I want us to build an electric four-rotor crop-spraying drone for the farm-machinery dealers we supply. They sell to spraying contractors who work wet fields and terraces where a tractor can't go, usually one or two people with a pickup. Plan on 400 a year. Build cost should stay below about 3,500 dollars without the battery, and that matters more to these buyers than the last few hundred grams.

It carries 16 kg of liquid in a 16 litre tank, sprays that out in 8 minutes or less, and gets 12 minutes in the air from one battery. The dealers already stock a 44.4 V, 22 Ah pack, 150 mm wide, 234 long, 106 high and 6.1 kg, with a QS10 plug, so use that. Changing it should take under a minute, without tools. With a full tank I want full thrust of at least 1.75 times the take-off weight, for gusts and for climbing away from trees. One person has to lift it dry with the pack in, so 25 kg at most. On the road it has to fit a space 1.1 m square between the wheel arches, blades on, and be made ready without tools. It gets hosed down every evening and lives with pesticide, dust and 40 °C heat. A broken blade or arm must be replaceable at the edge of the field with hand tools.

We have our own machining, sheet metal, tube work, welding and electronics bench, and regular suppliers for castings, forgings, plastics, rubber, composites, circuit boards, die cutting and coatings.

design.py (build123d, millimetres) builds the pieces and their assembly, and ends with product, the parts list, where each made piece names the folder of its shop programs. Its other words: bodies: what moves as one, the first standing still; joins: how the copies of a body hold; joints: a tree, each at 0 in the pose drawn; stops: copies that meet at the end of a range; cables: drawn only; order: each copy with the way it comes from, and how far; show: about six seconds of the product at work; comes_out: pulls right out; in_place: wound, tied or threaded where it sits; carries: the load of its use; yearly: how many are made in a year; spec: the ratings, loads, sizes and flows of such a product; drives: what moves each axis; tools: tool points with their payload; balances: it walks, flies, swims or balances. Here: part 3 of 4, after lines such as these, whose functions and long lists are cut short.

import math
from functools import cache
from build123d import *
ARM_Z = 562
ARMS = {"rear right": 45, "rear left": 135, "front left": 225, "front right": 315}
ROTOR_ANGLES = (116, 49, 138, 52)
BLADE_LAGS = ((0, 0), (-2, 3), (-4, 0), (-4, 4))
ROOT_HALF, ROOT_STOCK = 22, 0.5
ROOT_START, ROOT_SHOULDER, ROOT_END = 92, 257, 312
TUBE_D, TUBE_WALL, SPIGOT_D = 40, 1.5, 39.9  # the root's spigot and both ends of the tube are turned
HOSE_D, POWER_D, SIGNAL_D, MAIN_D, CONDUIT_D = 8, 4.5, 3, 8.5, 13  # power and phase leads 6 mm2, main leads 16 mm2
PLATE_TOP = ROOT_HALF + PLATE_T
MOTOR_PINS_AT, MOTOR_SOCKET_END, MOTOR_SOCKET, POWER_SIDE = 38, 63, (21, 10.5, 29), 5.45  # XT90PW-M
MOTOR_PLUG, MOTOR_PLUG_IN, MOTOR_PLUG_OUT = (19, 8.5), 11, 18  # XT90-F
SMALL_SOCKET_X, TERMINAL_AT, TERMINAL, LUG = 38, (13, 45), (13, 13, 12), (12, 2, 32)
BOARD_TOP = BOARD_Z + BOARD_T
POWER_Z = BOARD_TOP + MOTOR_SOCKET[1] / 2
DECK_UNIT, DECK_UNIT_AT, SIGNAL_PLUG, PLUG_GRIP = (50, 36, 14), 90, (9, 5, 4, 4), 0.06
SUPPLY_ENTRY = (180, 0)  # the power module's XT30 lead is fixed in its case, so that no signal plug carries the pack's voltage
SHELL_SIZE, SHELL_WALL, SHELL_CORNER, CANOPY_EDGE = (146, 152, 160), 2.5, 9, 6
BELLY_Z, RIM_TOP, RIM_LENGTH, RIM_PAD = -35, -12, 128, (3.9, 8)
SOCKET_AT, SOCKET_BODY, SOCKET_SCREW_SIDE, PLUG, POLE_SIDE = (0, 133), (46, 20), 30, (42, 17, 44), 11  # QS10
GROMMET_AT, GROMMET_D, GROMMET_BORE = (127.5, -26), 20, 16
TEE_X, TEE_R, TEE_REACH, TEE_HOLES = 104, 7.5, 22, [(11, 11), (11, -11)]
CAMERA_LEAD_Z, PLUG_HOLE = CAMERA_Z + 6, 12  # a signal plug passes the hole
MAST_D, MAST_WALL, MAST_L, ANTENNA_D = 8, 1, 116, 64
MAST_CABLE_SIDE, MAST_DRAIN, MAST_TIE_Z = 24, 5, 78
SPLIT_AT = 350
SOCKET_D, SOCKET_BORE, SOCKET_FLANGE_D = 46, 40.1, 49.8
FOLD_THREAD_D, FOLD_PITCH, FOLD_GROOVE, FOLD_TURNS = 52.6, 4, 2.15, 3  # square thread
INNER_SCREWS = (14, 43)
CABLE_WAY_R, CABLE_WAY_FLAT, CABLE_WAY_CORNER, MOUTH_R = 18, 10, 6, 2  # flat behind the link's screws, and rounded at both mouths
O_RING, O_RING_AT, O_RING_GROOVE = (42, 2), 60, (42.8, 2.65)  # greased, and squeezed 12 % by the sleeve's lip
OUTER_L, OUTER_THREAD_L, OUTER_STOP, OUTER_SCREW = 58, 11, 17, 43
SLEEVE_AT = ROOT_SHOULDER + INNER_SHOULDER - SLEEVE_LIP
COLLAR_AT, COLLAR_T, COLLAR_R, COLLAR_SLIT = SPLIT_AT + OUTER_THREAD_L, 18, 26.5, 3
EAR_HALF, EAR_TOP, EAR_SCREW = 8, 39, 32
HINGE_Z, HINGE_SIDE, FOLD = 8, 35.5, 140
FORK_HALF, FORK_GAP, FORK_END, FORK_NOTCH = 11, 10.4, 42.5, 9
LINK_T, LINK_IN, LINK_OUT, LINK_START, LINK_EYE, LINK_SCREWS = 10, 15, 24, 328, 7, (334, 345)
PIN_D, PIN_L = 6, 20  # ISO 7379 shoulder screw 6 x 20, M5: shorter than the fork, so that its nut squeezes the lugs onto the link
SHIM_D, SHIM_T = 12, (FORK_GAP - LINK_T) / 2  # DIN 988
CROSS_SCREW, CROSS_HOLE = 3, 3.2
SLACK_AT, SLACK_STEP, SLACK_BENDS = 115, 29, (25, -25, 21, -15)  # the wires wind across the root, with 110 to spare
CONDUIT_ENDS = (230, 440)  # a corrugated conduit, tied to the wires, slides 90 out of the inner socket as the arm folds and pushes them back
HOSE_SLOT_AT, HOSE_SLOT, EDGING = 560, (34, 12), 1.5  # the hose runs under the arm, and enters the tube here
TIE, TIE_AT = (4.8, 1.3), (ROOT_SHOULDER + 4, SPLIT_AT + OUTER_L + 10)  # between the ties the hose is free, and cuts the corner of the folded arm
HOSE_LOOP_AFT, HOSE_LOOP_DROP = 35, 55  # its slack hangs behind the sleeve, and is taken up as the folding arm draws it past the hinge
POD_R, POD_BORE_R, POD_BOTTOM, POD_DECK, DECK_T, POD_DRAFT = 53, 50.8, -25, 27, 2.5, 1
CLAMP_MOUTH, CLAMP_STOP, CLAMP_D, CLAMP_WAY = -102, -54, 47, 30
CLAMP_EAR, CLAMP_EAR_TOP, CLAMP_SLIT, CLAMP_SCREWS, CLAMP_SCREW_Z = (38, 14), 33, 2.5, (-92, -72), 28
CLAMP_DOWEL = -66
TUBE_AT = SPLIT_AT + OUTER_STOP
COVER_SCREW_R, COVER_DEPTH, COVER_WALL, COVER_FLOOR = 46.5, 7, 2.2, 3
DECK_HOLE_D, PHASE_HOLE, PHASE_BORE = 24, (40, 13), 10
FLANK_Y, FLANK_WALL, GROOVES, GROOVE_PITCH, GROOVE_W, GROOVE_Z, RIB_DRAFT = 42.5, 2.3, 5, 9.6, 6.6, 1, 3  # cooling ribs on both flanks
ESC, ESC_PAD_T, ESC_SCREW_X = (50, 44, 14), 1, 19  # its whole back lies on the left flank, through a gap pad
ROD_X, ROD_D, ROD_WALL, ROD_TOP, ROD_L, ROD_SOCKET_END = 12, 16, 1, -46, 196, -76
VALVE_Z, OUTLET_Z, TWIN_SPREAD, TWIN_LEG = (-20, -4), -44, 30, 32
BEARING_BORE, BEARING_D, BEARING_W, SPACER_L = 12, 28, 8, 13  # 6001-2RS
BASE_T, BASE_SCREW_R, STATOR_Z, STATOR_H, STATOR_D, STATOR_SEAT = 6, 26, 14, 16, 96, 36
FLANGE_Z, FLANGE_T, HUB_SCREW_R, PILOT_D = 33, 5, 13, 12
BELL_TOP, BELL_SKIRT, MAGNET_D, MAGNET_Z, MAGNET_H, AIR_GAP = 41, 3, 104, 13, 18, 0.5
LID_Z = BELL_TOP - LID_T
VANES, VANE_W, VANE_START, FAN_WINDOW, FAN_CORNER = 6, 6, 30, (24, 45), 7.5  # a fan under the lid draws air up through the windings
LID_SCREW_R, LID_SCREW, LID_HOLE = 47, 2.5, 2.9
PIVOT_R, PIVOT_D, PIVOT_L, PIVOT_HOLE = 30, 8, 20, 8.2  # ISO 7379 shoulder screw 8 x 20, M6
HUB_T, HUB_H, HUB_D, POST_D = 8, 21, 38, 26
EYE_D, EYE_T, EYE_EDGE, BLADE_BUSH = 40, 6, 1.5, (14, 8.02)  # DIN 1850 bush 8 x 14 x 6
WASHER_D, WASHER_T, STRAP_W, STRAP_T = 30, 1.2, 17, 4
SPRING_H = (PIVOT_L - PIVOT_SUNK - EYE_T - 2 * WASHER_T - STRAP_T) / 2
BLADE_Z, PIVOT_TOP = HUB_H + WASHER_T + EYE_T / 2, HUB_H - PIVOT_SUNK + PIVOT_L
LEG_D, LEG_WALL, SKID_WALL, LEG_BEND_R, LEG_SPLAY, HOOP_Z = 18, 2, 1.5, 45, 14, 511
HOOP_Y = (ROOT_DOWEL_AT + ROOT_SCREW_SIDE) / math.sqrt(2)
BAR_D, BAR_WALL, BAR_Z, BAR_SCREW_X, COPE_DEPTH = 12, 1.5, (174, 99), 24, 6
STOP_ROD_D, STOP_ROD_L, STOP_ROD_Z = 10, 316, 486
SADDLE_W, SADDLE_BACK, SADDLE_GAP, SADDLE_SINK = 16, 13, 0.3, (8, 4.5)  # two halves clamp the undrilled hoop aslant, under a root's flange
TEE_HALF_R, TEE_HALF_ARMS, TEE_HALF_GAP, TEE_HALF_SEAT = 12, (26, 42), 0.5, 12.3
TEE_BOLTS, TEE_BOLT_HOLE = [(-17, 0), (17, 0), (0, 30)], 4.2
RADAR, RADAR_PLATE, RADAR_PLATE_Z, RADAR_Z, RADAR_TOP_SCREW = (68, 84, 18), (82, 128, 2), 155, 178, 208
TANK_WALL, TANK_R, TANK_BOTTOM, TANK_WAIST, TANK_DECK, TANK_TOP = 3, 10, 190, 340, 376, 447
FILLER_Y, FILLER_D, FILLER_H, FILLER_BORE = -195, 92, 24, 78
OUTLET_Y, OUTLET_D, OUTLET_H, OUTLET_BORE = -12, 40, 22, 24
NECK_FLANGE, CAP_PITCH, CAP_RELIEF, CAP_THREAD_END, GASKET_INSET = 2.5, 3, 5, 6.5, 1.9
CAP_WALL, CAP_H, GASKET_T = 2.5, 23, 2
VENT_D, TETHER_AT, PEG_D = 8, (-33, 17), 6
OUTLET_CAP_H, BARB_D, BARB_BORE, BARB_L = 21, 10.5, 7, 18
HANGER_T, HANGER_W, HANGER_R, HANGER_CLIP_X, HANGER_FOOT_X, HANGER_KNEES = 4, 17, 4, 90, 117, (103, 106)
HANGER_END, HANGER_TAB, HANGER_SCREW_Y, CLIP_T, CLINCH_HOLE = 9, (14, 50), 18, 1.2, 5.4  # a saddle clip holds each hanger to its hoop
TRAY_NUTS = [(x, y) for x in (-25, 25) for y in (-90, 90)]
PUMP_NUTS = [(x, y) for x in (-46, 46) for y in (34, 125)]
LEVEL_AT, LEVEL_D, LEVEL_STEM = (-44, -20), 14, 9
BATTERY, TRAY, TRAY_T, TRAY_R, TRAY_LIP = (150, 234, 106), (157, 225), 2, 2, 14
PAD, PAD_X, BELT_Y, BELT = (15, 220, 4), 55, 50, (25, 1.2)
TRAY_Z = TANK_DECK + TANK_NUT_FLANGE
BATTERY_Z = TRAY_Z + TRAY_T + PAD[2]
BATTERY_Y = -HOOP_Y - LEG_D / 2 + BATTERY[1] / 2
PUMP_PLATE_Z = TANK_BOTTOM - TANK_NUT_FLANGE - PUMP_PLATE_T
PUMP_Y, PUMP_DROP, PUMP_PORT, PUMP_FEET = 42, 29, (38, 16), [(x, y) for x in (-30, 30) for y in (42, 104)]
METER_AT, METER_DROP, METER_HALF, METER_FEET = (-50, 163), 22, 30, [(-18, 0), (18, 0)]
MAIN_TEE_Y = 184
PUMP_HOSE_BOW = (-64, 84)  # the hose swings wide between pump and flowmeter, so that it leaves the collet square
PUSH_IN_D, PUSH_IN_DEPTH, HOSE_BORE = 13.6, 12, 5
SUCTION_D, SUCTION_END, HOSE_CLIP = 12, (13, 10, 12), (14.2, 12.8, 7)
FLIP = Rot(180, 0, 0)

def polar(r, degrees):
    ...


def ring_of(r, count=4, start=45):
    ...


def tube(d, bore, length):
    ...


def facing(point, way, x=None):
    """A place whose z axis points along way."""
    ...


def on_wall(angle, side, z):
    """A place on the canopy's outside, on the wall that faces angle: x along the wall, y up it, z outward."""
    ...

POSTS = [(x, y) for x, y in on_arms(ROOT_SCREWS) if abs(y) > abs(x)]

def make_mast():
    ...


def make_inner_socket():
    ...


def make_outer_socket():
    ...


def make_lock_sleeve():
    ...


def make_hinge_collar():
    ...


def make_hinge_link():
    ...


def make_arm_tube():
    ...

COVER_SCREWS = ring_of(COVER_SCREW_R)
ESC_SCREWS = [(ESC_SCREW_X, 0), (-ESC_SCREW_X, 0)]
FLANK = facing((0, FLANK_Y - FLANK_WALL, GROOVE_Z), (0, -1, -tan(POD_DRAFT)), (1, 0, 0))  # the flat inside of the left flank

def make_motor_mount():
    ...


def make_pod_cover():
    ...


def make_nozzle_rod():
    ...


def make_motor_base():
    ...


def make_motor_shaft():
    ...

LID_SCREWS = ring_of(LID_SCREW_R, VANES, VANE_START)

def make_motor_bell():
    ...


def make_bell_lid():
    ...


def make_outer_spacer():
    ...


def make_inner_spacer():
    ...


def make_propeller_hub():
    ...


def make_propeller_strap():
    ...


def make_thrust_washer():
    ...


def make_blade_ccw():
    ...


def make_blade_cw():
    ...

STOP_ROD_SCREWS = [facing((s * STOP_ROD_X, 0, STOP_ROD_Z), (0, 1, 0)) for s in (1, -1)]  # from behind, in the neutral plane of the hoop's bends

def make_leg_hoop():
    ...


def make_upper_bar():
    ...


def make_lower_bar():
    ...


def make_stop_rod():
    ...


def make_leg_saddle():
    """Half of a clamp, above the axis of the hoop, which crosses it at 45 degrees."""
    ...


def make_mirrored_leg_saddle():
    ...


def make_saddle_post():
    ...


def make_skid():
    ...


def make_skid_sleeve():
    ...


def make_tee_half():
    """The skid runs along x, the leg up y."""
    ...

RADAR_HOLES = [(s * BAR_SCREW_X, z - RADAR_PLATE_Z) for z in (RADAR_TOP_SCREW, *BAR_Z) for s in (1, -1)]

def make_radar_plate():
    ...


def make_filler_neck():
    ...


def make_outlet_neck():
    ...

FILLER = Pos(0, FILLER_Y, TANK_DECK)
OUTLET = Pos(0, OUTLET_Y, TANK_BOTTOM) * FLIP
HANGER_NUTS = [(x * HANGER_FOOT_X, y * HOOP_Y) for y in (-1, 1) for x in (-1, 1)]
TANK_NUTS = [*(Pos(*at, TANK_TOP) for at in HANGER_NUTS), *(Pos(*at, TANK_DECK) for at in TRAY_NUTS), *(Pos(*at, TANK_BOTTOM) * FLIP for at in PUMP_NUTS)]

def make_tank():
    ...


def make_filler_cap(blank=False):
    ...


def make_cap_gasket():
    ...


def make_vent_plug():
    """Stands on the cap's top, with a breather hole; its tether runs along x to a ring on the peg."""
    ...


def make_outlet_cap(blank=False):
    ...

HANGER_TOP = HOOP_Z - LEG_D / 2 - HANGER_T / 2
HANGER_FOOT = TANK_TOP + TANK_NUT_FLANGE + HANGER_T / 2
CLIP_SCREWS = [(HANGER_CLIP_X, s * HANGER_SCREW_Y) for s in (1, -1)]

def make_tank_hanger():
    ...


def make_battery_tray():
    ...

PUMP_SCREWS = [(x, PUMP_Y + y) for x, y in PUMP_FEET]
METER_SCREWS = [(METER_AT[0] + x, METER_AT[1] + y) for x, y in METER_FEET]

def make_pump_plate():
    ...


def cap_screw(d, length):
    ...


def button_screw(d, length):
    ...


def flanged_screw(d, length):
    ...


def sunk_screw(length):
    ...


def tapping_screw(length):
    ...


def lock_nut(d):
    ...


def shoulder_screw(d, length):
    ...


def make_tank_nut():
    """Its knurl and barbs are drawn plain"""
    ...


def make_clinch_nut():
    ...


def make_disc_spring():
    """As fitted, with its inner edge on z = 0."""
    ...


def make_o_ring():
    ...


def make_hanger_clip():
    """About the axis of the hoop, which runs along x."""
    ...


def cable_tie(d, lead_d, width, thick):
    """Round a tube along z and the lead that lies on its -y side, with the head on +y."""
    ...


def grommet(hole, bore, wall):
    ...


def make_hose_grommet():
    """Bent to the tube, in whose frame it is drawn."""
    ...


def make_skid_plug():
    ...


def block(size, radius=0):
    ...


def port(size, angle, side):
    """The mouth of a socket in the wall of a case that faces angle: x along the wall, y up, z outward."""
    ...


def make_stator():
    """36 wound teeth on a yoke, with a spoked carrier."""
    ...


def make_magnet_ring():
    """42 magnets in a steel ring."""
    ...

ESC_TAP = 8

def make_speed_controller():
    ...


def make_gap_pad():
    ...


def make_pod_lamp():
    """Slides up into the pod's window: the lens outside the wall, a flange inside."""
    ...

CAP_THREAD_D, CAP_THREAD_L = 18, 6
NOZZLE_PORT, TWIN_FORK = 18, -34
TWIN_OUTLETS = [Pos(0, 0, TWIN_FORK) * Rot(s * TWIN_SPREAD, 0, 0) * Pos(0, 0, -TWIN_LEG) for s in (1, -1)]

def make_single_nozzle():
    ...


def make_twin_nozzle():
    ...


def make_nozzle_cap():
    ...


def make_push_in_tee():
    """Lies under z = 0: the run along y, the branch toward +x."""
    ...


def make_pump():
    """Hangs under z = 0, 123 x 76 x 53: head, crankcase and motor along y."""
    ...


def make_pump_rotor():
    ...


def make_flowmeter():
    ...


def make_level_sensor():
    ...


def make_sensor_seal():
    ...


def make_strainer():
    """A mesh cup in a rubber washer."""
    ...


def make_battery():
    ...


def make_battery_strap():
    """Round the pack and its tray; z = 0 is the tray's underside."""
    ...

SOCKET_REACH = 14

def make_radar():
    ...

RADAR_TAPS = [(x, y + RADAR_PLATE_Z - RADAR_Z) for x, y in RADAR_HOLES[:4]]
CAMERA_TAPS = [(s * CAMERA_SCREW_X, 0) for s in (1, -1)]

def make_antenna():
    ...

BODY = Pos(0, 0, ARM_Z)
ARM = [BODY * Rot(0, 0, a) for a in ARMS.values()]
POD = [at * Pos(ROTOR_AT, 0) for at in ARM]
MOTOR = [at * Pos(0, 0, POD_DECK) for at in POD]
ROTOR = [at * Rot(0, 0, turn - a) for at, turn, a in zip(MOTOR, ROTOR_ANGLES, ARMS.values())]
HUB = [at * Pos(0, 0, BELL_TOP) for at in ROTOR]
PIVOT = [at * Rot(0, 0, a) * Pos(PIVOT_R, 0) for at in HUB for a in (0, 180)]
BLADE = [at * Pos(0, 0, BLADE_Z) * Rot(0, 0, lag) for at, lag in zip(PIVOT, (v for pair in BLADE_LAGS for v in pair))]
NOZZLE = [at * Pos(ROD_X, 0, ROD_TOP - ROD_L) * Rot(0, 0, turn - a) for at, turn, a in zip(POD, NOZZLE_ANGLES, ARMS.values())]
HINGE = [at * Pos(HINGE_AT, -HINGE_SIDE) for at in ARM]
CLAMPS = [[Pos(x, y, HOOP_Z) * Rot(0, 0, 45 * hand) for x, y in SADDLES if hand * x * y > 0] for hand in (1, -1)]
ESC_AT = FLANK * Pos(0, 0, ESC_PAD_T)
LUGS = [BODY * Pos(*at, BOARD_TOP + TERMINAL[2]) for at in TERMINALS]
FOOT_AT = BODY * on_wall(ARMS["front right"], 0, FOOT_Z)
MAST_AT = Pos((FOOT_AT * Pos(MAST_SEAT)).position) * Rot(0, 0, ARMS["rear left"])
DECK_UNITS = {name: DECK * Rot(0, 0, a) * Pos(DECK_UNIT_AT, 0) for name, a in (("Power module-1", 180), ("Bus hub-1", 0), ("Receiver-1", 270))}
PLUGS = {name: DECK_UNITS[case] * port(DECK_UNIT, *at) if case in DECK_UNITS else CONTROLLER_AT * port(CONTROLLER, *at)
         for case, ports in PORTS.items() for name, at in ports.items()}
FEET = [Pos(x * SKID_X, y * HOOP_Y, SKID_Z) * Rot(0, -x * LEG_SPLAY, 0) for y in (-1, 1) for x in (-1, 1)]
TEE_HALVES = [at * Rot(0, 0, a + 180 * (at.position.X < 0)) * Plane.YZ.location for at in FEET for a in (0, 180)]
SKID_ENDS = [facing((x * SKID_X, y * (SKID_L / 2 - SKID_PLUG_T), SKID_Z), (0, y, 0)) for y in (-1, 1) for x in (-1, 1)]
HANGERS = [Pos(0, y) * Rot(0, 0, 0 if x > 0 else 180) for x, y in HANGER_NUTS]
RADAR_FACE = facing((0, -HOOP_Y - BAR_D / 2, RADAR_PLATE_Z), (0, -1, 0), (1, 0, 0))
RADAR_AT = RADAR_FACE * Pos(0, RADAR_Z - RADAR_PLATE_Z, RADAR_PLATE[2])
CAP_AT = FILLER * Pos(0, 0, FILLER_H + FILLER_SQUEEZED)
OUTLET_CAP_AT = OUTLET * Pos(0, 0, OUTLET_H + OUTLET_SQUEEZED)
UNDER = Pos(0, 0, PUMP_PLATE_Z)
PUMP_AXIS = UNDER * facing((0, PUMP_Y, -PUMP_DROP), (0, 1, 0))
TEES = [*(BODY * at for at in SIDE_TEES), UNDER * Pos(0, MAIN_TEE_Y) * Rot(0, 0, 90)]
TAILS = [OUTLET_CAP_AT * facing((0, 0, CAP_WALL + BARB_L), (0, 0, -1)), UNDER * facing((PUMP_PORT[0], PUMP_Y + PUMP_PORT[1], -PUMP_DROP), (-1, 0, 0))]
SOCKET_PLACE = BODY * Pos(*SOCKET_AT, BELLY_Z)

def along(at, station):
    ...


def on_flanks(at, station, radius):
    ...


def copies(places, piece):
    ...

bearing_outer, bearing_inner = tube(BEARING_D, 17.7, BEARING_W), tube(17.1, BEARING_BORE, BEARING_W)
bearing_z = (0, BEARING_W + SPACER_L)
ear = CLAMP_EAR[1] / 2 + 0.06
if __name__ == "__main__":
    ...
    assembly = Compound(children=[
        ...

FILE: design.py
        FOOT_AT * Pos(MAST_CABLE_SIDE, 0, -SHELL_WALL) * grommet(PLUG_HOLE, SIGNAL_D + 0.2, SHELL_WALL),  # Cable bush-1
        MAST_AT * make_mast(),  # Mast-1
        MAST_AT * Pos(0, 0, MAST_L) * make_antenna(),  # Antenna-1
        MAST_AT * Pos(0, 0, MAST_TIE_Z) * cable_tie(MAST_D, SIGNAL_D, 2.5, 1),  # Mast tie-1

        *copies([along(at, ROOT_SHOULDER) for at in ARM], make_inner_socket()),  # Inner socket
        *copies([s for at in ARM for z in INNER_SCREWS for s in on_flanks(at, ROOT_SHOULDER + z, SOCKET_D / 2)], button_screw(CROSS_SCREW, 6)),  # Inner socket screw
        *copies([along(at, ROOT_SHOULDER + O_RING_AT + O_RING_GROOVE[1] / 2) for at in ARM], make_o_ring()),  # Sleeve ring
        *copies(HINGE, make_hinge_link()),  # Hinge link
        *copies([on_flanks(at, u, LINK_OUT)[1] for at in ARM for u in LINK_SCREWS], sunk_screw(14)),  # Link screw
        *copies([along(at, SLEEVE_AT) for at in ARM], make_lock_sleeve()),  # Lock sleeve
        *copies([along(at, SPLIT_AT) for at in ARM], make_outer_socket()),  # Outer socket
        *copies([s for at in ARM for s in on_flanks(at, SPLIT_AT + OUTER_SCREW, SOCKET_D / 2)], button_screw(CROSS_SCREW, 5)),  # Outer socket screw
        *copies([along(at, COLLAR_AT) for at in ARM], make_hinge_collar()),  # Hinge collar
        *copies([at * facing((COLLAR_AT + COLLAR_T / 2, EAR_HALF, EAR_SCREW), (0, 1, 0)) for at in ARM], cap_screw(4, 16)),  # Collar screw
        *copies([at * Pos(0, 0, FORK_HALF) for at in HINGE], shoulder_screw(PIN_D, PIN_L)),  # Hinge screw
        *copies([at * FLIP * Pos(0, 0, FORK_HALF) for at in HINGE], lock_nut(5)),  # Hinge nut
        *copies([at * side * Pos(0, 0, LINK_T / 2) for at in HINGE for side in (Pos(), FLIP)], tube(SHIM_D, PIN_D + 0.1, SHIM_T)),  # Hinge shim
        *copies([along(at, TUBE_AT) for at in ARM], make_arm_tube()),  # Arm tube
        *copies([along(at, TUBE_AT) for at in ARM], make_hose_grommet()),  # Hose grommet
        *copies([along(at, TIE_AT[0]) for at in ARM], cable_tie(SOCKET_D, HOSE_D, *TIE)),  # Socket tie
        *copies([along(at, TIE_AT[1]) for at in ARM], cable_tie(TUBE_D, HOSE_D, *TIE)),  # Tube tie

        *copies(POD, make_motor_mount()),  # Motor mount
        *copies([at * facing((x, ear, CLAMP_SCREW_Z), (0, 1, 0)) for at in POD for x in CLAMP_SCREWS], cap_screw(4, 20)),  # Clamp screw
        *copies([at * facing((x, -ear, CLAMP_SCREW_Z), (0, -1, 0), (1, 0, 0)) for at in POD for x in CLAMP_SCREWS], lock_nut(4)),  # Clamp nut
        *copies([s for at in POD for s in on_flanks(at, CLAMP_DOWEL, CLAMP_D / 2)], button_screw(CROSS_SCREW, 5)),  # Mount cross screw
        *copies([at * ESC_AT for at in POD], make_speed_controller()),  # Speed controller
        *copies([at * FLANK for at in POD], make_gap_pad()),  # Gap pad
        *copies([at * FLANK * Pos(*s, -FLANK_WALL - 0.05) * FLIP for at in POD for s in ESC_SCREWS], button_screw(3, 10)),  # Speed controller screw
        *copies([at * Pos(PHASE_HOLE[0], 0, POD_DECK - DECK_T) for at in POD], grommet(PHASE_HOLE[1], PHASE_BORE, DECK_T)),  # Deck grommet
        *copies(POD, make_pod_lamp()),  # Pod lamp
        *copies(POD, make_pod_cover()),  # Pod cover
        *copies([at * Pos(*s, POD_BOTTOM - COVER_DEPTH) * FLIP for at in POD for s in COVER_SCREWS], button_screw(3, 14)),  # Cover screw
        *copies(NOZZLE, make_nozzle_rod()),  # Nozzle rod
        *copies(NOZZLE[:2], make_twin_nozzle()),  # Twin nozzle
        *copies(NOZZLE[2:], make_single_nozzle()),  # Single nozzle
        *copies([*(at * o for at in NOZZLE[:2] for o in TWIN_OUTLETS), *(at * Pos(0, 0, OUTLET_Z) for at in NOZZLE[2:])], make_nozzle_cap()),  # Nozzle cap

        *copies(MOTOR, make_motor_base()),  # Motor base
        *copies([at * Pos(*s, -DECK_T) * FLIP for at in MOTOR for s in ring_of(BASE_SCREW_R)], cap_screw(4, 8)),  # Motor screw
        *copies([at * Pos(0, 0, STATOR_Z) for at in MOTOR], make_stator()),  # Stator
        *copies([at * Pos(0, 0, z) for at in MOTOR for z in bearing_z], bearing_outer),  # Bearing outer ring
        *copies([at * Pos(0, 0, z) for at in MOTOR for z in bearing_z], bearing_inner),  # Bearing inner ring
        *copies([at * Pos(0, 0, BEARING_W) for at in MOTOR], make_outer_spacer()),  # Outer spacer
        *copies([at * Pos(0, 0, BEARING_W) for at in MOTOR], make_inner_spacer()),  # Inner spacer
        *copies(ROTOR, make_motor_shaft()),  # Motor shaft
        *copies([at * FLIP for at in ROTOR], tube(15, 5.3, 1.2)),  # Shaft washer
        *copies([at * FLIP * Pos(0, 0, 1.2) for at in ROTOR], cap_screw(5, 12)),  # Shaft screw
        *copies(ROTOR, make_motor_bell()),  # Motor bell
        *copies([at * Pos(0, 0, LID_Z) for at in ROTOR], make_bell_lid()),  # Bell lid
        *copies([at * Pos(*s, BELL_TOP) for at in ROTOR for s in LID_SCREWS], button_screw(LID_SCREW, 5)),  # Lid screw
        *copies([at * Pos(0, 0, MAGNET_Z) for at in ROTOR], make_magnet_ring()),  # Magnet ring
        *copies(HUB, make_propeller_hub()),  # Propeller hub
        *copies([at * Pos(*s, HUB_T) for at in HUB for s in ring_of(HUB_SCREW_R)], cap_screw(4, 16)),  # Hub screw
        *copies([at * Pos(0, 0, z) for at in PIVOT for z in (HUB_H, BLADE_Z + EYE_T / 2)], make_thrust_washer()),  # Thrust washer
        *copies(BLADE[0:2] + BLADE[4:6], make_blade_ccw()),  # Blade CCW
        *copies(BLADE[2:4] + BLADE[6:8], make_blade_cw()),  # Blade CW
        *copies([at * Pos(0, 0, -EYE_T / 2) for at in BLADE], tube(*BLADE_BUSH, EYE_T)),  # Blade bush
        *copies([at * Pos(0, 0, BLADE_Z + EYE_T / 2 + WASHER_T) for at in HUB], make_propeller_strap()),  # Propeller strap
        *copies([at * Pos(0, 0, PIVOT_TOP - SPRING_H) * side * Pos(0, 0, -SPRING_H) for at in PIVOT for side in (Pos(), FLIP)], make_disc_spring()),  # Disc spring
        *copies([at * Pos(0, 0, PIVOT_TOP) for at in PIVOT], shoulder_screw(PIVOT_D, PIVOT_L)),  # Pivot screw

        *copies([Pos(0, -HOOP_Y), Pos(0, HOOP_Y)], make_leg_hoop()),  # Leg hoop

        Pos(0, -HOOP_Y, BAR_Z[0]) * make_upper_bar(),  # Upper bar-1
        Pos(0, -HOOP_Y, BAR_Z[1]) * make_lower_bar(),  # Lower bar-1
        Pos(0, -HOOP_Y - (LEG_D + STOP_ROD_D) / 2, STOP_ROD_Z) * Rot(0, 90, 0) * make_stop_rod(),  # Stop rod-1
        *copies([Pos(0, -HOOP_Y) * at * Pos(0, 0, LEG_D / 2) for at in STOP_ROD_SCREWS], button_screw(4, 25)),  # Stop rod screw
        *copies([*CLAMPS[0], *(at * FLIP for at in CLAMPS[1])], make_leg_saddle()),  # Leg saddle
        *copies([*CLAMPS[1], *(at * FLIP for at in CLAMPS[0])], make_mirrored_leg_saddle()),  # Mirrored leg saddle
        *copies([Pos(*at, HOOP_Z) for at in POSTS], make_saddle_post()),  # Saddle post
        *copies([Pos(*at, HOOP_Z - SADDLE_BACK + SADDLE_SINK[1]) * FLIP for at in POSTS], cap_screw(4, 45)),  # Hoop screw
        *copies([at * Pos(0, HOOP_Y) * Rot(90, 0, 0) for at in FEET[:2]], make_skid()),  # Skid
        *copies([at * FLIP for at in SKID_ENDS], make_skid_sleeve()),  # Skid sleeve
        *copies(SKID_ENDS, make_skid_plug()),  # Skid plug
        *copies(TEE_HALVES, make_tee_half()),  # Tee half
        *copies([at * Pos(*bolt, TEE_HALF_SEAT) for at in TEE_HALVES[::2] for bolt in TEE_BOLTS], button_screw(4, 30)),  # Tee screw
        *copies([at * Pos(*bolt, TEE_HALF_SEAT) for at in TEE_HALVES[1::2] for bolt in TEE_BOLTS], lock_nut(4)),  # Tee nut
        RADAR_FACE * make_radar_plate(),  # Radar plate-1
        RADAR_AT * make_radar(),  # Radar-1
        RADAR_AT * Pos(0, 0, RADAR[2]) * block((RADAR[0] - 16, RADAR[1] - 16, 2), 4),  # Radome-1
        *copies([RADAR_FACE * Pos(*at) * FLIP for at in RADAR_HOLES[:2]], cap_screw(3, 8)),  # Radar screw
        *copies([RADAR_FACE * Pos(*at, -BAR_D) * FLIP for at in RADAR_HOLES[2:]], cap_screw(3, 20)),  # Bar screw
        *copies([RADAR_FACE * Pos(*at, RADAR_PLATE[2]) for at in RADAR_HOLES[4:]], lock_nut(3)),  # Bar nut

        Pos() * make_tank(),  # Tank-1
        FILLER * make_filler_neck(),  # Filler neck-1
        OUTLET * make_outlet_neck(),  # Outlet neck-1
        *copies(TANK_NUTS, make_tank_nut()),  # Tank insert
        CAP_AT * make_filler_cap(),  # Filler cap-1
        CAP_AT * FLIP * make_cap_gasket(),  # Cap gasket-1
        CAP_AT * Pos(0, 0, CAP_WALL) * Rot(0, 0, math.degrees(math.atan2(TETHER_AT[1], TETHER_AT[0]))) * make_vent_plug(),  # Vent plug-1
        OUTLET_CAP_AT * make_outlet_cap(),  # Outlet cap-1
        OUTLET_CAP_AT * make_strainer(),  # Strainer-1
        Pos(*LEVEL_AT, TANK_BOTTOM) * FLIP * make_sensor_seal(),  # Sensor seal-1
        Pos(*LEVEL_AT, TANK_BOTTOM) * FLIP * make_level_sensor(),  # Level sensor-1
        *copies(HANGERS, make_tank_hanger()),  # Tank hanger
        *copies([Pos(*at, HANGER_FOOT + HANGER_T / 2) for at in HANGER_NUTS], button_screw(5, 12)),  # Hanger screw
        *copies([at * Pos(HANGER_CLIP_X, 0, HOOP_Z) for at in HANGERS], make_hanger_clip()),  # Hanger clip
        *copies([at * Pos(*s, HOOP_Z - LEG_D / 2 + CLIP_T) for at in HANGERS for s in CLIP_SCREWS], button_screw(4, 8)),  # Hanger bolt
        *copies([at * Pos(*s, HANGER_TOP - HANGER_T / 2) * FLIP for at in HANGERS for s in CLIP_SCREWS], make_clinch_nut()),  # Hanger nut
        Pos(0, 0, TRAY_Z) * make_battery_tray(),  # Battery tray-1
        *copies([Pos(*at, TRAY_Z + TRAY_T) for at in TRAY_NUTS], flanged_screw(5, 10)),  # Tray screw
        *copies([Pos(s * PAD_X, 0, TRAY_Z + TRAY_T) for s in (1, -1)], block(PAD)),  # Battery pad
        Pos(0, BATTERY_Y, BATTERY_Z) * make_battery(),  # Battery-1
        *copies([Pos(0, s * BELT_Y, TRAY_Z) for s in (1, -1)], make_battery_strap()),  # Battery strap
        SOCKET_PLACE * Pos(0, 0, -3) * FLIP * block(PLUG, 2),  # Battery plug-1
        UNDER * make_pump_plate(),  # Pump plate-1
        *copies([UNDER * Pos(*at) * FLIP for at in PUMP_NUTS], flanged_screw(5, 12)),  # Pump plate screw
        UNDER * Pos(0, PUMP_Y) * make_pump(),  # Pump-1
        PUMP_AXIS * make_pump_rotor(),  # Pump rotor-1
        *copies([UNDER * Pos(*at, -4) * FLIP for at in PUMP_SCREWS], cap_screw(4, 8)),  # Pump screw
        *copies(TAILS, tube(*SUCTION_END)),  # Suction hose end
        *copies([at * Pos(0, 0, 3) for at in TAILS], tube(*HOSE_CLIP)),  # Hose clip
        UNDER * facing((-PUMP_PORT[0], PUMP_Y + PUMP_PORT[1], -PUMP_DROP), (1, 0, 0)) * tube(HOSE_D, HOSE_BORE, PUSH_IN_DEPTH),  # Pressure hose end-1
        UNDER * Pos(*METER_AT) * make_flowmeter(),  # Flowmeter-1
        *copies([UNDER * Pos(*at, -3) * FLIP for at in METER_SCREWS], cap_screw(3, 6)),  # Flowmeter screw
        *copies(TEES, make_push_in_tee()),  # Push-in tee
        *copies([at * Pos(*hole, -6.5) * FLIP for at in TEES[:2] for hole in TEE_HOLES], tapping_screw(13)),  # Side tee screw
        *copies([TEES[2] * Pos(*hole, -6.5) * FLIP for hole in TEE_HOLES], cap_screw(3, 10)),  # Main tee screw
    ])


# ---- The product
BLACK, COATED = "#17181b anodised", "#17181b paint"
NYLON, ORANGE, MILKY, STEEL = "#1b1b1d plastic", "#e2543a plastic", "#dde1e4 plastic", "stainless steel 304"
ALUMINIUM, COMPOSITE = "aluminium 6061-T6", "PA6-GF30"
OVER, BELOW, FRONT, REAR = [0, 0, 1], [0, 0, -1], [0, -1, 0], [0, 1, 0]


def made(name, material, finish, **more):
    return {name: {"folder": name.lower().replace(" ", "_"), "material": material, "finish": finish, **more}}


def unit(name, what, finish, grams, **more):
    return {name: {"bought": what, "finish": finish, "grams": grams, **more}}


def standard(what, *names):
    return {name: {"bought": what, "finish": STEEL} for name in names}


def thread(male, d, pitch, start, end):
    return {"male": male, "d": d, "pitch": pitch, "from": list(start), "to": list(end)}


def point(at, *offset):
    return [round(v, 3) for v in (at * Pos(*offset)).position] if offset else [round(v, 3) for v in at.position]


def way(at, *direction):
    return [round(v, 6) for v in (at * Pos(*direction)).position - at.position]


def some(name, count, first=1):
    return [f"{name}-{first + i}" for i in range(count)]


def of(k, name, count=1):
    """The copies of a piece that belong to arm k."""
    return some(name, count, k * count + 1)


def put(names, side=None, travel=60):
    return {"put": [names] if isinstance(names, str) else names, **({"from": side, "travel": travel} if side else {})}


def group(name, *steps):
    return {"group": name, "steps": list(steps)}


def blades(k):
    return some("Blade CW" if k % 2 else "Blade CCW", 2, k // 2 * 2 + 1)


def nozzle(k):
    return (f"Twin nozzle-{k + 1}", some("Nozzle cap", 2, 2 * k + 1)) if k < 2 else (f"Single nozzle-{k - 1}", some("Nozzle cap", 1, k + 3))


ARM_PIECES = {"Outer socket": 1, "Outer socket screw": 2, "Hinge collar": 1, "Collar screw": 1, "Hinge screw": 1, "Hinge nut": 1, "Hinge shim": 2, "Arm tube": 1,
              "Motor mount": 1, "Clamp screw": 2, "Clamp nut": 2, "Mount cross screw": 2, "Speed controller": 1, "Speed controller screw": 2,
              "Gap pad": 1, "Deck grommet": 1, "Hose grommet": 1, "Tube tie": 1,
              "Pod lamp": 1, "Pod cover": 1, "Cover screw": 4, "Nozzle rod": 1, "Motor base": 1, "Motor screw": 4, "Stator": 1,
              "Bearing outer ring": 2, "Outer spacer": 1}
ROTOR_PIECES = {"Motor shaft": 1, "Bearing inner ring": 2, "Inner spacer": 1, "Shaft washer": 1, "Shaft screw": 1, "Motor bell": 1, "Magnet ring": 1,
                "Bell lid": 1, "Lid screw": VANES, "Propeller hub": 1, "Hub screw": 4, "Thrust washer": 4, "Propeller strap": 1, "Disc spring": 4, "Pivot screw": 2}
BLADE_SWING = (132, 136)  # back until it meets the hub, forward until it meets the other blade


def arm_bodies(k, name):
    body, caps = nozzle(k)
    return {f"{name} arm": [*(c for piece, n in ARM_PIECES.items() for c in of(k, piece, n)), body, *caps],
            f"{name} sleeve": of(k, "Lock sleeve"),
            f"{name} rotor": [c for piece, n in ROTOR_PIECES.items() for c in of(k, piece, n)],
            **{f"{name} blade {i + 1}": [blade, of(k, "Blade bush", 2)[i]] for i, blade in enumerate(blades(k))}}


def stowed(k, name, run=0):
    """Sleeve off its thread, hub across the arm, and both blades laid in along it."""
    turn = (ARMS[name] + 90 - ROTOR_ANGLES[k]) % 360
    return {f"{name} lock": -360 * FOLD_TURNS, f"{name} rotor": run + turn, f"{name} blade 1": 80, f"{name} blade 2": -80}


def arm_joints(k, name):
    low, high = BLADE_SWING[::(-1) ** k]
    return [{"name": f"{name} lock", "type": "screw", "on": "frame", "moves": f"{name} sleeve", "at": point(ARM[k], SPLIT_AT, 0), "axis": way(ARM[k], 1, 0),
             "pitch": FOLD_PITCH, "range": [-360 * FOLD_TURNS, 0], "holds_by": [*of(k, "Sleeve ring"), *of(k, "Lock sleeve")]},
            {"name": f"{name} fold", "type": "hinge", "on": "frame", "moves": f"{name} arm", "at": point(HINGE[k]), "axis": BELOW, "range": [0, FOLD],
             "after": stowed(k, name), "holds_by": [of(k, "Hinge shim", 2)[0], *of(k, "Hinge link")]},  # set to 3 N m by the nut; in flight the sleeve locks it
            {"name": f"{name} rotor", "type": "hinge", "on": f"{name} arm", "moves": f"{name} rotor", "at": point(MOTOR[k]), "axis": OVER},
            *({"name": f"{name} blade {i + 1}", "type": "hinge", "on": f"{name} rotor", "moves": f"{name} blade {i + 1}", "at": point(BLADE[2 * k + i]),
               "axis": OVER, "range": [-low - BLADE_LAGS[k][i], high - BLADE_LAGS[k][i]], "holds_by": [of(k, "Thrust washer", 4)[2 * i + 1], blade]} for i, blade in enumerate(blades(k)))]


def arm_joins(k):
    def one(name):
        return of(k, name)[0]

    return [*([dowel, one("Arm root"), "press"] for dowel in of(k, "Root dowel", 4)), [one("Root seal"), one("Arm root"), "press"],
            [one("Motor socket"), "Distribution board-1", "solder"], [one("Motor plug"), one("Motor socket"), "press"],  # plugged in
            [one("Socket tie"), one("Inner socket"), "tie"], [one("Tube tie"), one("Arm tube"), "tie"],
            [one("Hose grommet"), one("Arm tube"), "snap"], [one("Deck grommet"), one("Motor mount"), "snap"],
            *([bush, blade, "overmould"] for bush, blade in zip(of(k, "Blade bush", 2), blades(k))),
            [one("Inner socket"), one("Arm root"), "glue"], [one("Outer socket"), one("Arm tube"), "glue"],
            [one("Hinge collar"), one("Outer socket"), "clamp"], [one("Motor mount"), one("Arm tube"), "clamp"],
            [one("Nozzle rod"), one("Pod cover"), "glue"],
            [nozzle(k)[0], one("Nozzle rod"), "clamp"],  # by the bought body's own pinch collar, which is drawn plain
            [one("Stator"), one("Motor base"), "glue"], [one("Magnet ring"), one("Motor bell"), "glue"],
            *([ring, one("Motor base"), "glue"] for ring in of(k, "Bearing outer ring", 2)),
            *([ring, one("Motor shaft"), "press"] for ring in of(k, "Bearing inner ring", 2))]


def root_steps(k, name):
    dowels = of(k, "Root dowel", 4)
    return group(f"{name} root", put(of(k, "Arm root")), put(dowels[::2], OVER, 20), put(dowels[1::2], BELOW, 20), put(of(k, "Root seal"), way(ARM[k], 1, 0), 180))


def socket_steps(k, name):
    out, left, right = way(ARM[k], 1, 0), way(ARM[k], 0, 1), way(ARM[k], 0, -1)
    screws = of(k, "Inner socket screw", 4)
    return [group(f"{name} socket", put(of(k, "Inner socket")), put(of(k, "Hinge link"), right, 30), put(of(k, "Link screw", 2), right, 30),
                  put(of(k, "Sleeve ring"), way(ARM[k], -1, 0), 70), put(of(k, "Lock sleeve"), way(ARM[k], -1, 0), 120)),
            put(f"@{name} socket", out, 80), put(screws[::2], left, 20), put(screws[1::2], right, 20)]


def arm_steps(k, name):
    out, left, right = way(ARM[k], 1, 0), way(ARM[k], 0, 1), way(ARM[k], 0, -1)
    up, down = OVER, BELOW
    outer, inner, (body, caps) = of(k, "Bearing outer ring", 2), of(k, "Bearing inner ring", 2), nozzle(k)
    socket_screws, cross_screws = of(k, "Outer socket screw", 2), of(k, "Mount cross screw", 2)
    cap_ways = [way(NOZZLE[k] * at, 0, 0, -1) for at in TWIN_OUTLETS] if k < 2 else [down]
    sleeve_back = {of(k, "Lock sleeve")[0]: way(ARM[k], -FOLD_TURNS * FOLD_PITCH, 0)}
    aside = (CABLE_WAY_R - CABLE_WAY_FLAT) / 2
    threaded = [way(ARM[k], MOTOR_PLUG_IN + 1, 0), way(ARM[k], 30, aside, -POWER_Z), way(ARM[k], SPLIT_AT - ROOT_START, 0)]  # ahead of its leads, through the socket and the root
    return [group(f"{name} bell", put(of(k, "Motor bell")), put(of(k, "Magnet ring"), down, 40), put(of(k, "Bell lid"), up, 20), put(of(k, "Lid screw", VANES), up, 20)),
            group(f"{name} motor", put(of(k, "Motor base")), put([outer[1], inner[1]], down), put(of(k, "Outer spacer"), down), put(of(k, "Inner spacer"), down),
                  put([outer[0], inner[0]], down), put(of(k, "Stator"), up), put(of(k, "Motor shaft"), up), put(of(k, "Shaft washer"), down),
                  put(of(k, "Shaft screw"), down), put(f"@{name} bell", up), put(of(k, "Propeller hub"), up), put(of(k, "Hub screw", 4), up)),
            group(f"{name} spray rod", put(of(k, "Pod cover")), put(of(k, "Nozzle rod"), down), put(body, down), *(put(c, w, 30) for c, w in zip(caps, cap_ways))),
            group(f"{name} pod", put(of(k, "Motor mount")), put(of(k, "Deck grommet"), up, 20), put(f"@{name} motor", up), put(of(k, "Motor screw", 4), down, 80),
                  put(of(k, "Gap pad"), down), put(of(k, "Speed controller"), down), put(of(k, "Speed controller screw", 2), way(POD[k] * FLANK, 0, 0, -1), 25),
                  put(of(k, "Pod lamp"), down), put(f"@{name} spray rod", down), put(of(k, "Cover screw", 4), down, 30)),
            group(f"{name} outer arm", put(of(k, "Outer socket")), put(of(k, "Hinge collar"), out), put(of(k, "Collar screw"), left, 30), put(of(k, "Arm tube"), out),
                  put(socket_screws[0], left, 20), put(socket_screws[1], right, 20), put(f"@{name} pod", out), put(cross_screws[0], left, 20),
                  put(cross_screws[1], right, 20), put(of(k, "Clamp screw", 2), left, 40), put(of(k, "Clamp nut", 2), right, 20), put(of(k, "Hose grommet"), down, 20)),
            {"put": of(k, "Motor plug"), "path": threaded}, {**put(f"@{name} outer arm", out), "aside": sleeve_back}, put(of(k, "Hinge shim", 2), right, 25),
            put(of(k, "Hinge screw"), up, 40), put(of(k, "Hinge nut"), down, 20),
            {"put": [*of(k, "Socket tie"), *of(k, "Tube tie")], "in_place": "tied"}]


def propeller_steps(k):
    washers, springs = of(k, "Thrust washer", 4), of(k, "Disc spring", 4)
    bushed = [group(blade, put(bush), put(blade, OVER, 20)) for bush, blade in zip(of(k, "Blade bush", 2), blades(k))]
    stack = (washers[::2], *(f"@{blade}" for blade in blades(k)), washers[1::2], of(k, "Propeller strap"), springs[::2], springs[1::2], of(k, "Pivot screw", 2))
    return [*bushed, *(put(names, OVER, 40) for names in stack)]


def skid_steps(i):
    """Skid i, with the tees on the front and the rear hoop."""
    steps = [group(f"skid {i + 1}", put(f"Skid-{i + 1}"), *(put(f"{name}-{i + 1 + 2 * end}", side, 120) for name in ("Skid sleeve", "Skid plug") for end, side in enumerate((FRONT, REAR)))),
             put(f"@skid {i + 1}", BELOW)]
    for foot in (i, i + 2):
        near, far = (way(at, 0, 0, 1) for at in TEE_HALVES[2 * foot:2 * foot + 2])
        steps += [put(of(foot, "Tee half", 2)[0], near, 30), put(of(foot, "Tee half", 2)[1], far, 30), put(of(foot, "Tee screw", 3), near, 40), put(of(foot, "Tee nut", 3), far, 30)]
    return steps


def cable(d, finish, *stops):
    """stops: (body, place, point, direction), the last two in the place's own frame."""
    return {"d": d, "finish": finish, "through": [[body, point(at, *p), way(at, *w)] for body, at, p, w in stops]}


def lead(d, finish, *stops, at=BODY):
    return cable(d, finish, *(stop if len(stop) == 4 else ("frame", at, *stop) for stop in stops))


def out_of(plug):
    return "frame", PLUGS[plug], (0, 0, SIGNAL_PLUG[3]), Z


def into(plug):
    return *out_of(plug)[:3], NZ


X, Y, Z, NX, NY, NZ = (1, 0, 0), (0, 1, 0), (0, 0, 1), (-1, 0, 0), (0, -1, 0), (0, 0, -1)
RED, DARK, CLEAR = "red rubber", "black rubber", "clear"
SMALL_SOCKET_TOP, UNIT_Z = BOARD_TOP + 10, PLATE_TOP + DECK_UNIT[2] / 2


def arm_cables(k, name):
    arm, at, pod, esc = f"{name} arm", ARM[k], POD[k], POD[k] * ESC_AT
    sx, sy = (math.copysign(1, v) for v in polar(1, ARMS[name]))

    def through_arm(level, v, z):
        """Winding across the root at its own level, then at v, z in the conduit, and over the hose into the pod."""
        stops = []
        for i, (bend, after) in enumerate(zip(SLACK_BENDS, SLACK_BENDS[1:])):
            u = SLACK_AT + i * SLACK_STEP
            stops += [((u, bend, level), X), ((u + SLACK_STEP / 2, (bend + after) / 2, level), (0, math.copysign(1, after), 0))]
        stops += [((SLACK_AT + (len(SLACK_BENDS) - 1) * SLACK_STEP, SLACK_BENDS[-1], level), X), ((CONDUIT_ENDS[0], v, z), X), ((SPLIT_AT - 4, v, z), X)]
        return [*(("frame", at, *stop) for stop in stops), (arm, at, (SPLIT_AT + 4, v, z), X), (arm, at, (CONDUIT_ENDS[1], v, z), X),
                (arm, at, (HOSE_SLOT_AT, v, z + 6), X), (arm, pod, (CLAMP_STOP + 6, v, z + 6), X)]

    power = [cable(POWER_D, finish, ("frame", at, (MOTOR_SOCKET_END + MOTOR_PLUG_OUT, s * POWER_SIDE, POWER_Z), X), *through_arm(level, s * POWER_D / 2, -1),
                   (arm, esc, (-18, 6 * s, ESC[2]), NZ)) for s, level, finish in ((1, 0, DARK), (-1, -POWER_D, RED))]
    signal = cable(SIGNAL_D, DARK, out_of(name), ("frame", BODY, (sx * 43, sy * 26, ROOT_HALF), (0.3 * sx, 0.8 * sy, -1)), ("frame", at, (ROOT_START - 6, 0, 6), X),
                   *through_arm(4, 0, 2.5), (arm, esc, (-10, 14, ESC[2]), NZ))
    conduit = cable(CONDUIT_D, DARK, *((body, at, (u, 0, 0), X) for body, u in zip(("frame", "frame", arm, arm), (CONDUIT_ENDS[0], SPLIT_AT - 4, SPLIT_AT + 4, CONDUIT_ENDS[1]))))
    phases = [cable(POWER_D, DARK, (arm, esc, (13 + 2 * x, 2 * y - 8, ESC[2]), Z), (arm, pod, (PHASE_HOLE[0] + x, y, POD_DECK - 6), Z),
                    (arm, pod, (PHASE_HOLE[0] + x, y, POD_DECK + STATOR_Z - 4), Z)) for x, y in ring_of(2.6, 3, 0)]
    lamp = cable(2, DARK, (arm, esc, (21, -18, ESC[2]), Z), (arm, pod, (POD_BORE_R - 5, 0, -15), X))
    under_socket, under_tube = (-(d + HOSE_D) / 2 for d in (SOCKET_D, TUBE_D))
    hose = cable(HOSE_D, DARK, ("frame", BODY, (sx * TEE_X, sy * TEE_REACH, BELLY_Z - TEE_R), (0, sy, 0)), ("frame", BODY, (sx * 128, sy * 92, -41), (0.25 * sx, sy, 0.15)),
                 ("frame", at, (210, 0, -30), (1, 0, 0.15)), ("frame", at, (TIE_AT[0], 0, under_socket), X), ("frame", at, (sum(TIE_AT) / 2, sx * HOSE_LOOP_AFT, -HOSE_LOOP_DROP), X),
                 (arm, at, (TIE_AT[1], 0, under_tube), (1, 0, 0.15)), (arm, at, (HOSE_SLOT_AT - 30, 0, under_tube - 3), X), (arm, at, (HOSE_SLOT_AT, 0, (TUBE_WALL - TUBE_D) / 2), (1, 0, 0.65)),
                 (arm, at, (HOSE_SLOT_AT + 42, 0, -6), X), (arm, pod, (ROD_X - 26, 0, -6), X), (arm, pod, (ROD_X, 0, -32), NZ), (arm, NOZZLE[k], (0, 0, NOZZLE_PORT), NZ))
    return [*power, signal, conduit, *phases, lamp, hose]


def tank_lead(i, *end):
    """Through the grommet, and down the tank's right side."""
    u, v = ring_of(4, 5, 0)[i]
    x, y = GROMMET_AT[0] + u, GROMMET_AT[1] + v
    return [((x, y, ARM_Z - 20), NZ), ((x, y, ARM_Z + BELLY_Z - 4), NZ), ((x + 26, y, 440), (0.2, 0, -1)), ((x + 34, y, 300), NZ), ((x - 6, y, 220), (-0.8, 0, -1)), *end]


def hub_lead(plug, i, *end):
    """From one of the hub's outer sockets to the grommet."""
    x, y, z = point(PLUGS[plug])
    return lead(SIGNAL_D, DARK, out_of(plug), ((x + 16 + i, y - 6, z - 16), (0, -0.5, -1)), *tank_lead(i, *end), at=WORLD)


PUMP_Z, METER_Z, MAIN_TEE_Z = PUMP_PLATE_Z - PUMP_DROP, PUMP_PLATE_Z - METER_DROP, PUMP_PLATE_Z - TEE_R
WORLD, PLUG_END = Pos(), BELLY_Z - 3 - PLUG[2]


def to_pump(z):
    return [((96, 60, z + 22), (-0.1, 1, -0.2)), ((40, 186, z - 4), (-1, 0.3, 0)), ((8, PUMP_Y + 123, z), NY)]


# Rails: 44.4 V from the pack through the anti-spark plug and 16 mm2 leads to the board's screw terminals, 100 A in hover and 300 A for seconds;
#   from it 4 x 25 A (75 A for seconds) on XT90 and 6 mm2 to the speed controllers, 5 A fused to the pump and 3 A fused to the power module,
#   which gives 5 V 3 A to the flight controller and 12 V 3 A to the bus hub and the receiver.
# Each stator: three 6 mm2 phases (37 A, 79 A for seconds) from its pod's speed controller, which takes its signal from the flight controller
#   and feeds the pod's lamp from its 12 V output.
# Pump (own controller): power from the board; PWM from the hub in a lead of its own, without which it stands. Flowmeter, level sensor, radar: bus hub.
# Camera with lamps: the receiver, which sends the video down. Antenna with compass, and receiver: flight controller.
# No brakes, encoders or stop button: the pilot disarms by radio, which stops rotors and pump, and the plug isolates.
CABLES = [
    *(c for k, name in enumerate(ARMS) for c in arm_cables(k, name)),
    *(lead(MAIN_D, finish, ((s * POLE_SIDE, BATTERY_Y + BATTERY[1] / 2, BATTERY_Z + 13), Y), ((s * POLE_SIDE, 164, BATTERY_Z + 43), Z),
           ((s * POLE_SIDE, SOCKET_AT[1], ARM_Z + PLUG_END), Z), at=WORLD) for s, finish in ((1, RED), (-1, DARK))),
    *(lead(MAIN_D, finish, ((s * POLE_SIDE, SOCKET_AT[1], BELLY_Z + SOCKET_REACH), Z), ((s * POLE_SIDE, 106, 6), NY), ("frame", lug, (0, LUG[2], MAIN_D / 2), NY))
      for s, lug, finish in zip((1, -1), LUGS, (RED, DARK))),
    lead(4, RED, ((-SMALL_SOCKET_X, 0, SMALL_SOCKET_TOP), Z), ((-SMALL_SOCKET_X - 4, 0, ROOT_HALF), (-0.4, 0, 1)),
         ("frame", DECK_UNITS["Power module-1"] * port(DECK_UNIT, *SUPPLY_ENTRY), (0, 0, 0), NZ)),
    cable(3, DARK, out_of("5 V out"), into("5 V in")),
    lead(3, DARK, out_of("12 V out"), ((-40, -36, UNIT_Z + 3), (0.6, -1, 0)), ((0, -52, UNIT_Z + 6), X), ((40, -36, UNIT_Z + 3), (0.6, 1, 0)), into("12 V in")),
    lead(3, DARK, out_of("radio supply out"), ((-132, -28, UNIT_Z + 3), NY), ((-84, -104, UNIT_Z + 8), (1, -1, 0)), ((-28, -134, UNIT_Z + 3), X), into("radio supply in")),
    cable(3, DARK, out_of("bus out"), into("bus in")),
    cable(3, DARK, out_of("radio out"), into("radio in")),
    lead(3, DARK, out_of("camera"), ((26, -134, UNIT_Z + 4), X), ((44, -118, UNIT_Z + 11), Y), ((22, -102, UNIT_Z + 16), NX), ((0, -128, CAMERA_LEAD_Z + 3), (0, -1, -0.3)),
         (point(on_wall(270, 0, CAMERA_LEAD_Z)), NY)),
    cable(3, DARK, ("frame", MAST_AT, (0, -9, MAST_L - 1), NZ), *(("frame", MAST_AT, (0, -(MAST_D + SIGNAL_D) / 2, MAST_TIE_Z + z), NZ) for z in (6, -12)),
          ("frame", FOOT_AT, (MAST_CABLE_SIDE - 2, 16, 22), (0.3, -1, 0)), ("frame", FOOT_AT, (MAST_CABLE_SIDE, 0, 6), NZ),
          ("frame", FOOT_AT, (MAST_CABLE_SIDE, 0, -10), NZ), ("frame", BODY, (40, -58, UNIT_Z + 12), NX), into("antenna")),
    lead(4, DARK, ((SMALL_SOCKET_X, 0, ARM_Z + SMALL_SOCKET_TOP), Z), ((60, -4, ARM_Z + 14), (1, -0.3, 0)), ((110, -22, ARM_Z + 8), (1, -0.2, -0.3)), *tank_lead(3, *to_pump(PUMP_Z - 4)), at=WORLD),
    hub_lead("pump", 1, *to_pump(PUMP_Z + 4)),
    hub_lead("flowmeter", 0, ((100, 60, 166), (-0.1, 1, -0.3)), ((40, 150, 122), (-1, 0.3, -0.2)), ((-30, METER_AT[1], 122), NX), ((*METER_AT, METER_Z - 13), Z)),
    hub_lead("level", 4, ((60, -46, 168), (-1, -0.2, -0.5)), ((-10, -48, 148), NX), ((*LEVEL_AT, TANK_BOTTOM - 16), Z)),
    lead(3, DARK, out_of("radar"), ((48, 22, ARM_Z + UNIT_Z + 3), Y), ((66, 36, ARM_Z + UNIT_Z + 4), X), ((112, 32, ARM_Z + UNIT_Z + 3), X), ((134, 8, ARM_Z + 16), (0, -1, -1)),
         *tank_lead(2, ((84, -70, 190), (-0.4, -1, 0)), ((RADAR[0] / 2 + 20, -HOOP_Y - 16, 195), (-1, -0.4, 0)), ((RADAR[0] / 2, -HOOP_Y - 17, 195), NX)), at=WORLD),
    lead(SUCTION_D, CLEAR, (tuple(point(OUTLET_CAP_AT, 0, 0, CAP_WALL + BARB_L)), NZ), ((38, OUTLET_Y + 8, 108), (1, 0.4, 0)), ((92, 25, 130), (0, 1, 0.7)),
         ((PUMP_PORT[0], PUMP_Y + PUMP_PORT[1], PUMP_Z), NX), at=WORLD),
    lead(HOSE_D, CLEAR, ((-PUMP_PORT[0], PUMP_Y + PUMP_PORT[1], PUMP_Z), NX), ((*PUMP_HOSE_BOW, (PUMP_Z + METER_Z) / 2), (0, 1, 0.1)),
         ((METER_AT[0], METER_AT[1] - METER_HALF, METER_Z), Y), at=WORLD),
    lead(HOSE_D, CLEAR, ((METER_AT[0], METER_AT[1] + METER_HALF, METER_Z), Y), ((METER_AT[0], 208, METER_Z), Y), ((METER_AT[0] / 2, 240, 171), X),
         ((0, MAIN_TEE_Y + TEE_REACH, MAIN_TEE_Z), NY), at=WORLD),
    *(lead(HOSE_D, CLEAR, ((s * TEE_REACH, MAIN_TEE_Y, MAIN_TEE_Z), (s, 0, 0)), ((s * 85, MAIN_TEE_Y, MAIN_TEE_Z), (s, 0, 0.1)), ((s * 160, 130, 270), (0.1 * s, -0.7, 1)),
           ((s * 158, 40, 400), (0, -0.6, 1)), ((s * 156, 0, 488), Z), ((s * (TEE_X + TEE_REACH), 0, ARM_Z + BELLY_Z - TEE_R), (-s, 0, 0)), at=WORLD) for s in (1, -1)),
]

RUN, SADDLE_HANDS = 1800, ("Leg saddle", "Mirrored leg saddle")
MOTOR_UNIT = "frameless outrunner motor 9616, 100 KV, 44.4 V, 3 kW"
PUMP_UNIT = "diaphragm pump with brushless motor, PWM input and bypass valve, 5 L/min, 0.35 MPa, 44-61 V 60 W, IP67"
RADIO_UNIT = "air unit for radio control, telemetry and video 2.4 GHz, 12 V 4 W, with two aerials"
CAMERA_UNIT, RADAR_UNIT = "camera with twin LED lamps 12 V 4 W", "obstacle radar 24 GHz 12 V 2 W"

product = {
    "name": "16 kg agricultural spraying quadcopter",
    "yearly": 400,
    "pieces": {
        **made("Lower plate", "phenolic laminate", NYLON), **made("Upper plate", "phenolic laminate", NYLON),
        **made("Arm root", "aluminium A380", "#2b2e34 paint"), **made("Root seal", "foam", DARK), **made("Body seal", "foam", DARK),
        **made("Distribution board", "FR4", "black plastic"),
        **made("Canopy", "ASA", ORANGE), **made("Belly tray", "ASA", ORANGE),
        **made("Mast foot", ALUMINIUM, BLACK), **made("Mast", ALUMINIUM, BLACK),
        **made("Inner socket", ALUMINIUM, BLACK), **made("Outer socket", ALUMINIUM, BLACK), **made("Lock sleeve", ALUMINIUM, BLACK),
        **made("Hinge link", "aluminium 7075-T6", BLACK), **made("Hinge collar", "aluminium 7075-T6", BLACK),
        **made("Arm tube", ALUMINIUM, "#2b2e34 anodised"),
        **made("Motor mount", "aluminium A380", COATED), **made("Pod cover", COMPOSITE, NYLON), **made("Nozzle rod", ALUMINIUM, BLACK),
        **made("Motor base", ALUMINIUM, BLACK), **made("Motor shaft", "stainless steel 303", STEEL), **made("Motor bell", ALUMINIUM, "#26272b anodised"),
        **made("Bell lid", "aluminium 5052-H32", "#4a4c54 anodised"), **made("Outer spacer", ALUMINIUM, ALUMINIUM), **made("Inner spacer", "stainless steel 303", STEEL),
        **made("Propeller hub", "aluminium 7075-T6", BLACK), **made("Propeller strap", ALUMINIUM, BLACK), **made("Thrust washer", "acetal (POM)", NYLON),
        **made("Blade CCW", "PA6-CF30", NYLON), **made("Blade CW", "PA6-CF30", NYLON),
        **made("Leg hoop", ALUMINIUM, COATED), **made("Upper bar", "aluminium 6063-T6", COATED), **made("Lower bar", "aluminium 6063-T6", COATED),
        **made("Stop rod", ALUMINIUM, COATED), **made("Skid", "aluminium 6063-T6", COATED),
        **made("Leg saddle", ALUMINIUM, BLACK), **made("Mirrored leg saddle", ALUMINIUM, BLACK), **made("Saddle post", ALUMINIUM, BLACK),
        **made("Skid sleeve", "foam", "#333336 rubber"), **made("Tee half", COMPOSITE, NYLON), **made("Radar plate", "aluminium 5052-H32", BLACK),
        **made("Tank", "HDPE", MILKY),
        **made("Filler neck", "HDPE", MILKY, threads=[thread(True, FILLER_D, CAP_PITCH, (0, 0, NECK_FLANGE + CAP_RELIEF), (0, 0, FILLER_H - 2.5))]),
        **made("Outlet neck", "HDPE", MILKY, threads=[thread(True, OUTLET_D, CAP_PITCH, (0, 0, NECK_FLANGE + CAP_RELIEF), (0, 0, OUTLET_H - 2.5))]),
        **made("Filler cap", "PP", "#0a5fe0 plastic", threads=[thread(False, FILLER_D, CAP_PITCH, (0, 0, CAP_WALL - CAP_H), (0, 0, -CAP_THREAD_END))]),

        **made("Outlet cap", "PP", MILKY, threads=[thread(False, OUTLET_D, CAP_PITCH, (0, 0, CAP_WALL - OUTLET_CAP_H), (0, 0, -CAP_THREAD_END))]),
        **made("Cap gasket", "foam", DARK), **made("Vent plug", "silicone", "#b4cdf5 rubber"),  # the gasket is closed-cell EPDM sponge
        **made("Tank hanger", "aluminium 5052-H32", BLACK), **made("Battery tray", "aluminium 5052-H32", BLACK), **made("Pump plate", "aluminium 5052-H32", BLACK),

        **unit("Stator", MOTOR_UNIT, "copper", 400), **unit("Magnet ring", MOTOR_UNIT, "steel", 125),
        **unit("Speed controller", "potted sensorless speed controller 80 A, 12-14 cells, with aluminium back and 12 V 2 W lamp output", "black plastic", 110,
               threads=[thread(False, 3, 0.5, (*at, 0), (*at, ESC_TAP)) for at in ESC_SCREWS]),
        **unit("Gap pad", "thermal gap pad 50 x 44 x 1, 3 W/mK", "grey rubber", 6, material="silicone"),
        **unit("Pod lamp", "LED navigation lamp 12 V 1 W", "#e8703a plastic", 8),
        **unit("Flight controller", "spraying flight controller with gyroscopes, accelerometers and barometer, 5 V", "#8d9096 paint", 90),
        **unit("Power module", "power module 11-60 V to 5 V 3 A and 12 V 3 A, with a fixed input lead", "black plastic", 40),
        **unit("Bus hub", "CAN hub 12 V with PWM pump output and sensor ports", "black plastic", 35),
        **unit("Receiver", RADIO_UNIT, "black plastic", 55), **unit("Aerial", RADIO_UNIT, "black plastic", 5),
        **unit("Signal plug", "keyed plug housing, 4 pins", "white plastic", 0.5, material="PA6"),
        **unit("Antenna", "GNSS antenna with compass, 5 V", "white plastic", 45),
        **unit("Nose camera", CAMERA_UNIT, "black plastic", 55, threads=[thread(False, 3, 0.5, (*at, 0), (*at, 8)) for at in CAMERA_TAPS]),
        **unit("Nose lamp", CAMERA_UNIT, "#f4f2e6 plastic", 2),
        **unit("Radar", RADAR_UNIT, "black plastic", 110, threads=[thread(False, 3, 0.5, (*at, 0), (*at, 8)) for at in RADAR_TAPS]),
        **unit("Radome", RADAR_UNIT, "#505055 plastic", 8),
        **unit("Battery", "lithium polymer battery 12 cells 44.4 V 22 Ah 25 C in a hard plastic case, with protection board and thermistor", "#141518 plastic", 6100),
        **unit("Battery socket", "QS10 anti-spark panel socket, 180 A, 350 A for 10 s", "black plastic", 32),
        **unit("Battery plug", "QS10 anti-spark plug, 180 A, 350 A for 10 s", "black plastic", 32),
        **unit("Main terminal", "25-pin board terminal M6, 250 A", "zinc steel", 12, material="brass C360",
               threads=[thread(False, 6, 1, (0, 0, TERMINAL[2]), (0, 0, 1.5))]),
        **unit("Cable lug", "tinned crimp lug 16 mm2, M6", "zinc steel", 8, material="copper"),
        **unit("Motor socket", "XT90PW-M board socket 90 A", "#f0b820 plastic", 12), **unit("Motor plug", "XT90-F plug 90 A", "#f0b820 plastic", 8),
        **unit("Battery strap", "hook-and-loop webbing strap 25 mm", "black fabric", 15, material="fabric"),
        **unit("Battery pad", "self-adhesive nylon slide strip 15 x 4", "black plastic", 15, material="PA6"),
        **unit("Damping pad", "double-sided damping foam pad 14 x 14 x 3", "grey rubber", 0.2, material="foam"),
        **unit("Pump", PUMP_UNIT, "black plastic", 300), **unit("Pump rotor", PUMP_UNIT, "steel", 88),
        **unit("Flowmeter", "turbine flowmeter 0.2-6 L/min, 5-24 V", "black plastic", 40),
        **unit("Level sensor", "optical liquid level sensor 5 V", "black plastic", 10),
        **unit("Sensor seal", "tank bushing 14 x 9, EPDM", DARK, 1, material="rubber EPDM"),
        **unit("Strainer", "strainer washer 40 mm, EPDM with stainless mesh", DARK, 5, material="rubber EPDM"),
        **unit("Push-in tee", "push-in tee 8 mm", "black plastic", 14),
        **unit("Single nozzle", "nozzle body with drip valve, clamp for 16 mm rod", "black plastic", 32, material="acetal (POM)",
               threads=[thread(True, CAP_THREAD_D, 1.5, (0, 0, OUTLET_Z), (0, 0, OUTLET_Z + 8))]),
        **unit("Twin nozzle", "twin nozzle body with drip valve, clamp for 16 mm rod", "black plastic", 42, material="acetal (POM)",
               threads=[thread(True, CAP_THREAD_D, 1.5, point(at), point(at, 0, 0, 8)) for at in TWIN_OUTLETS]),
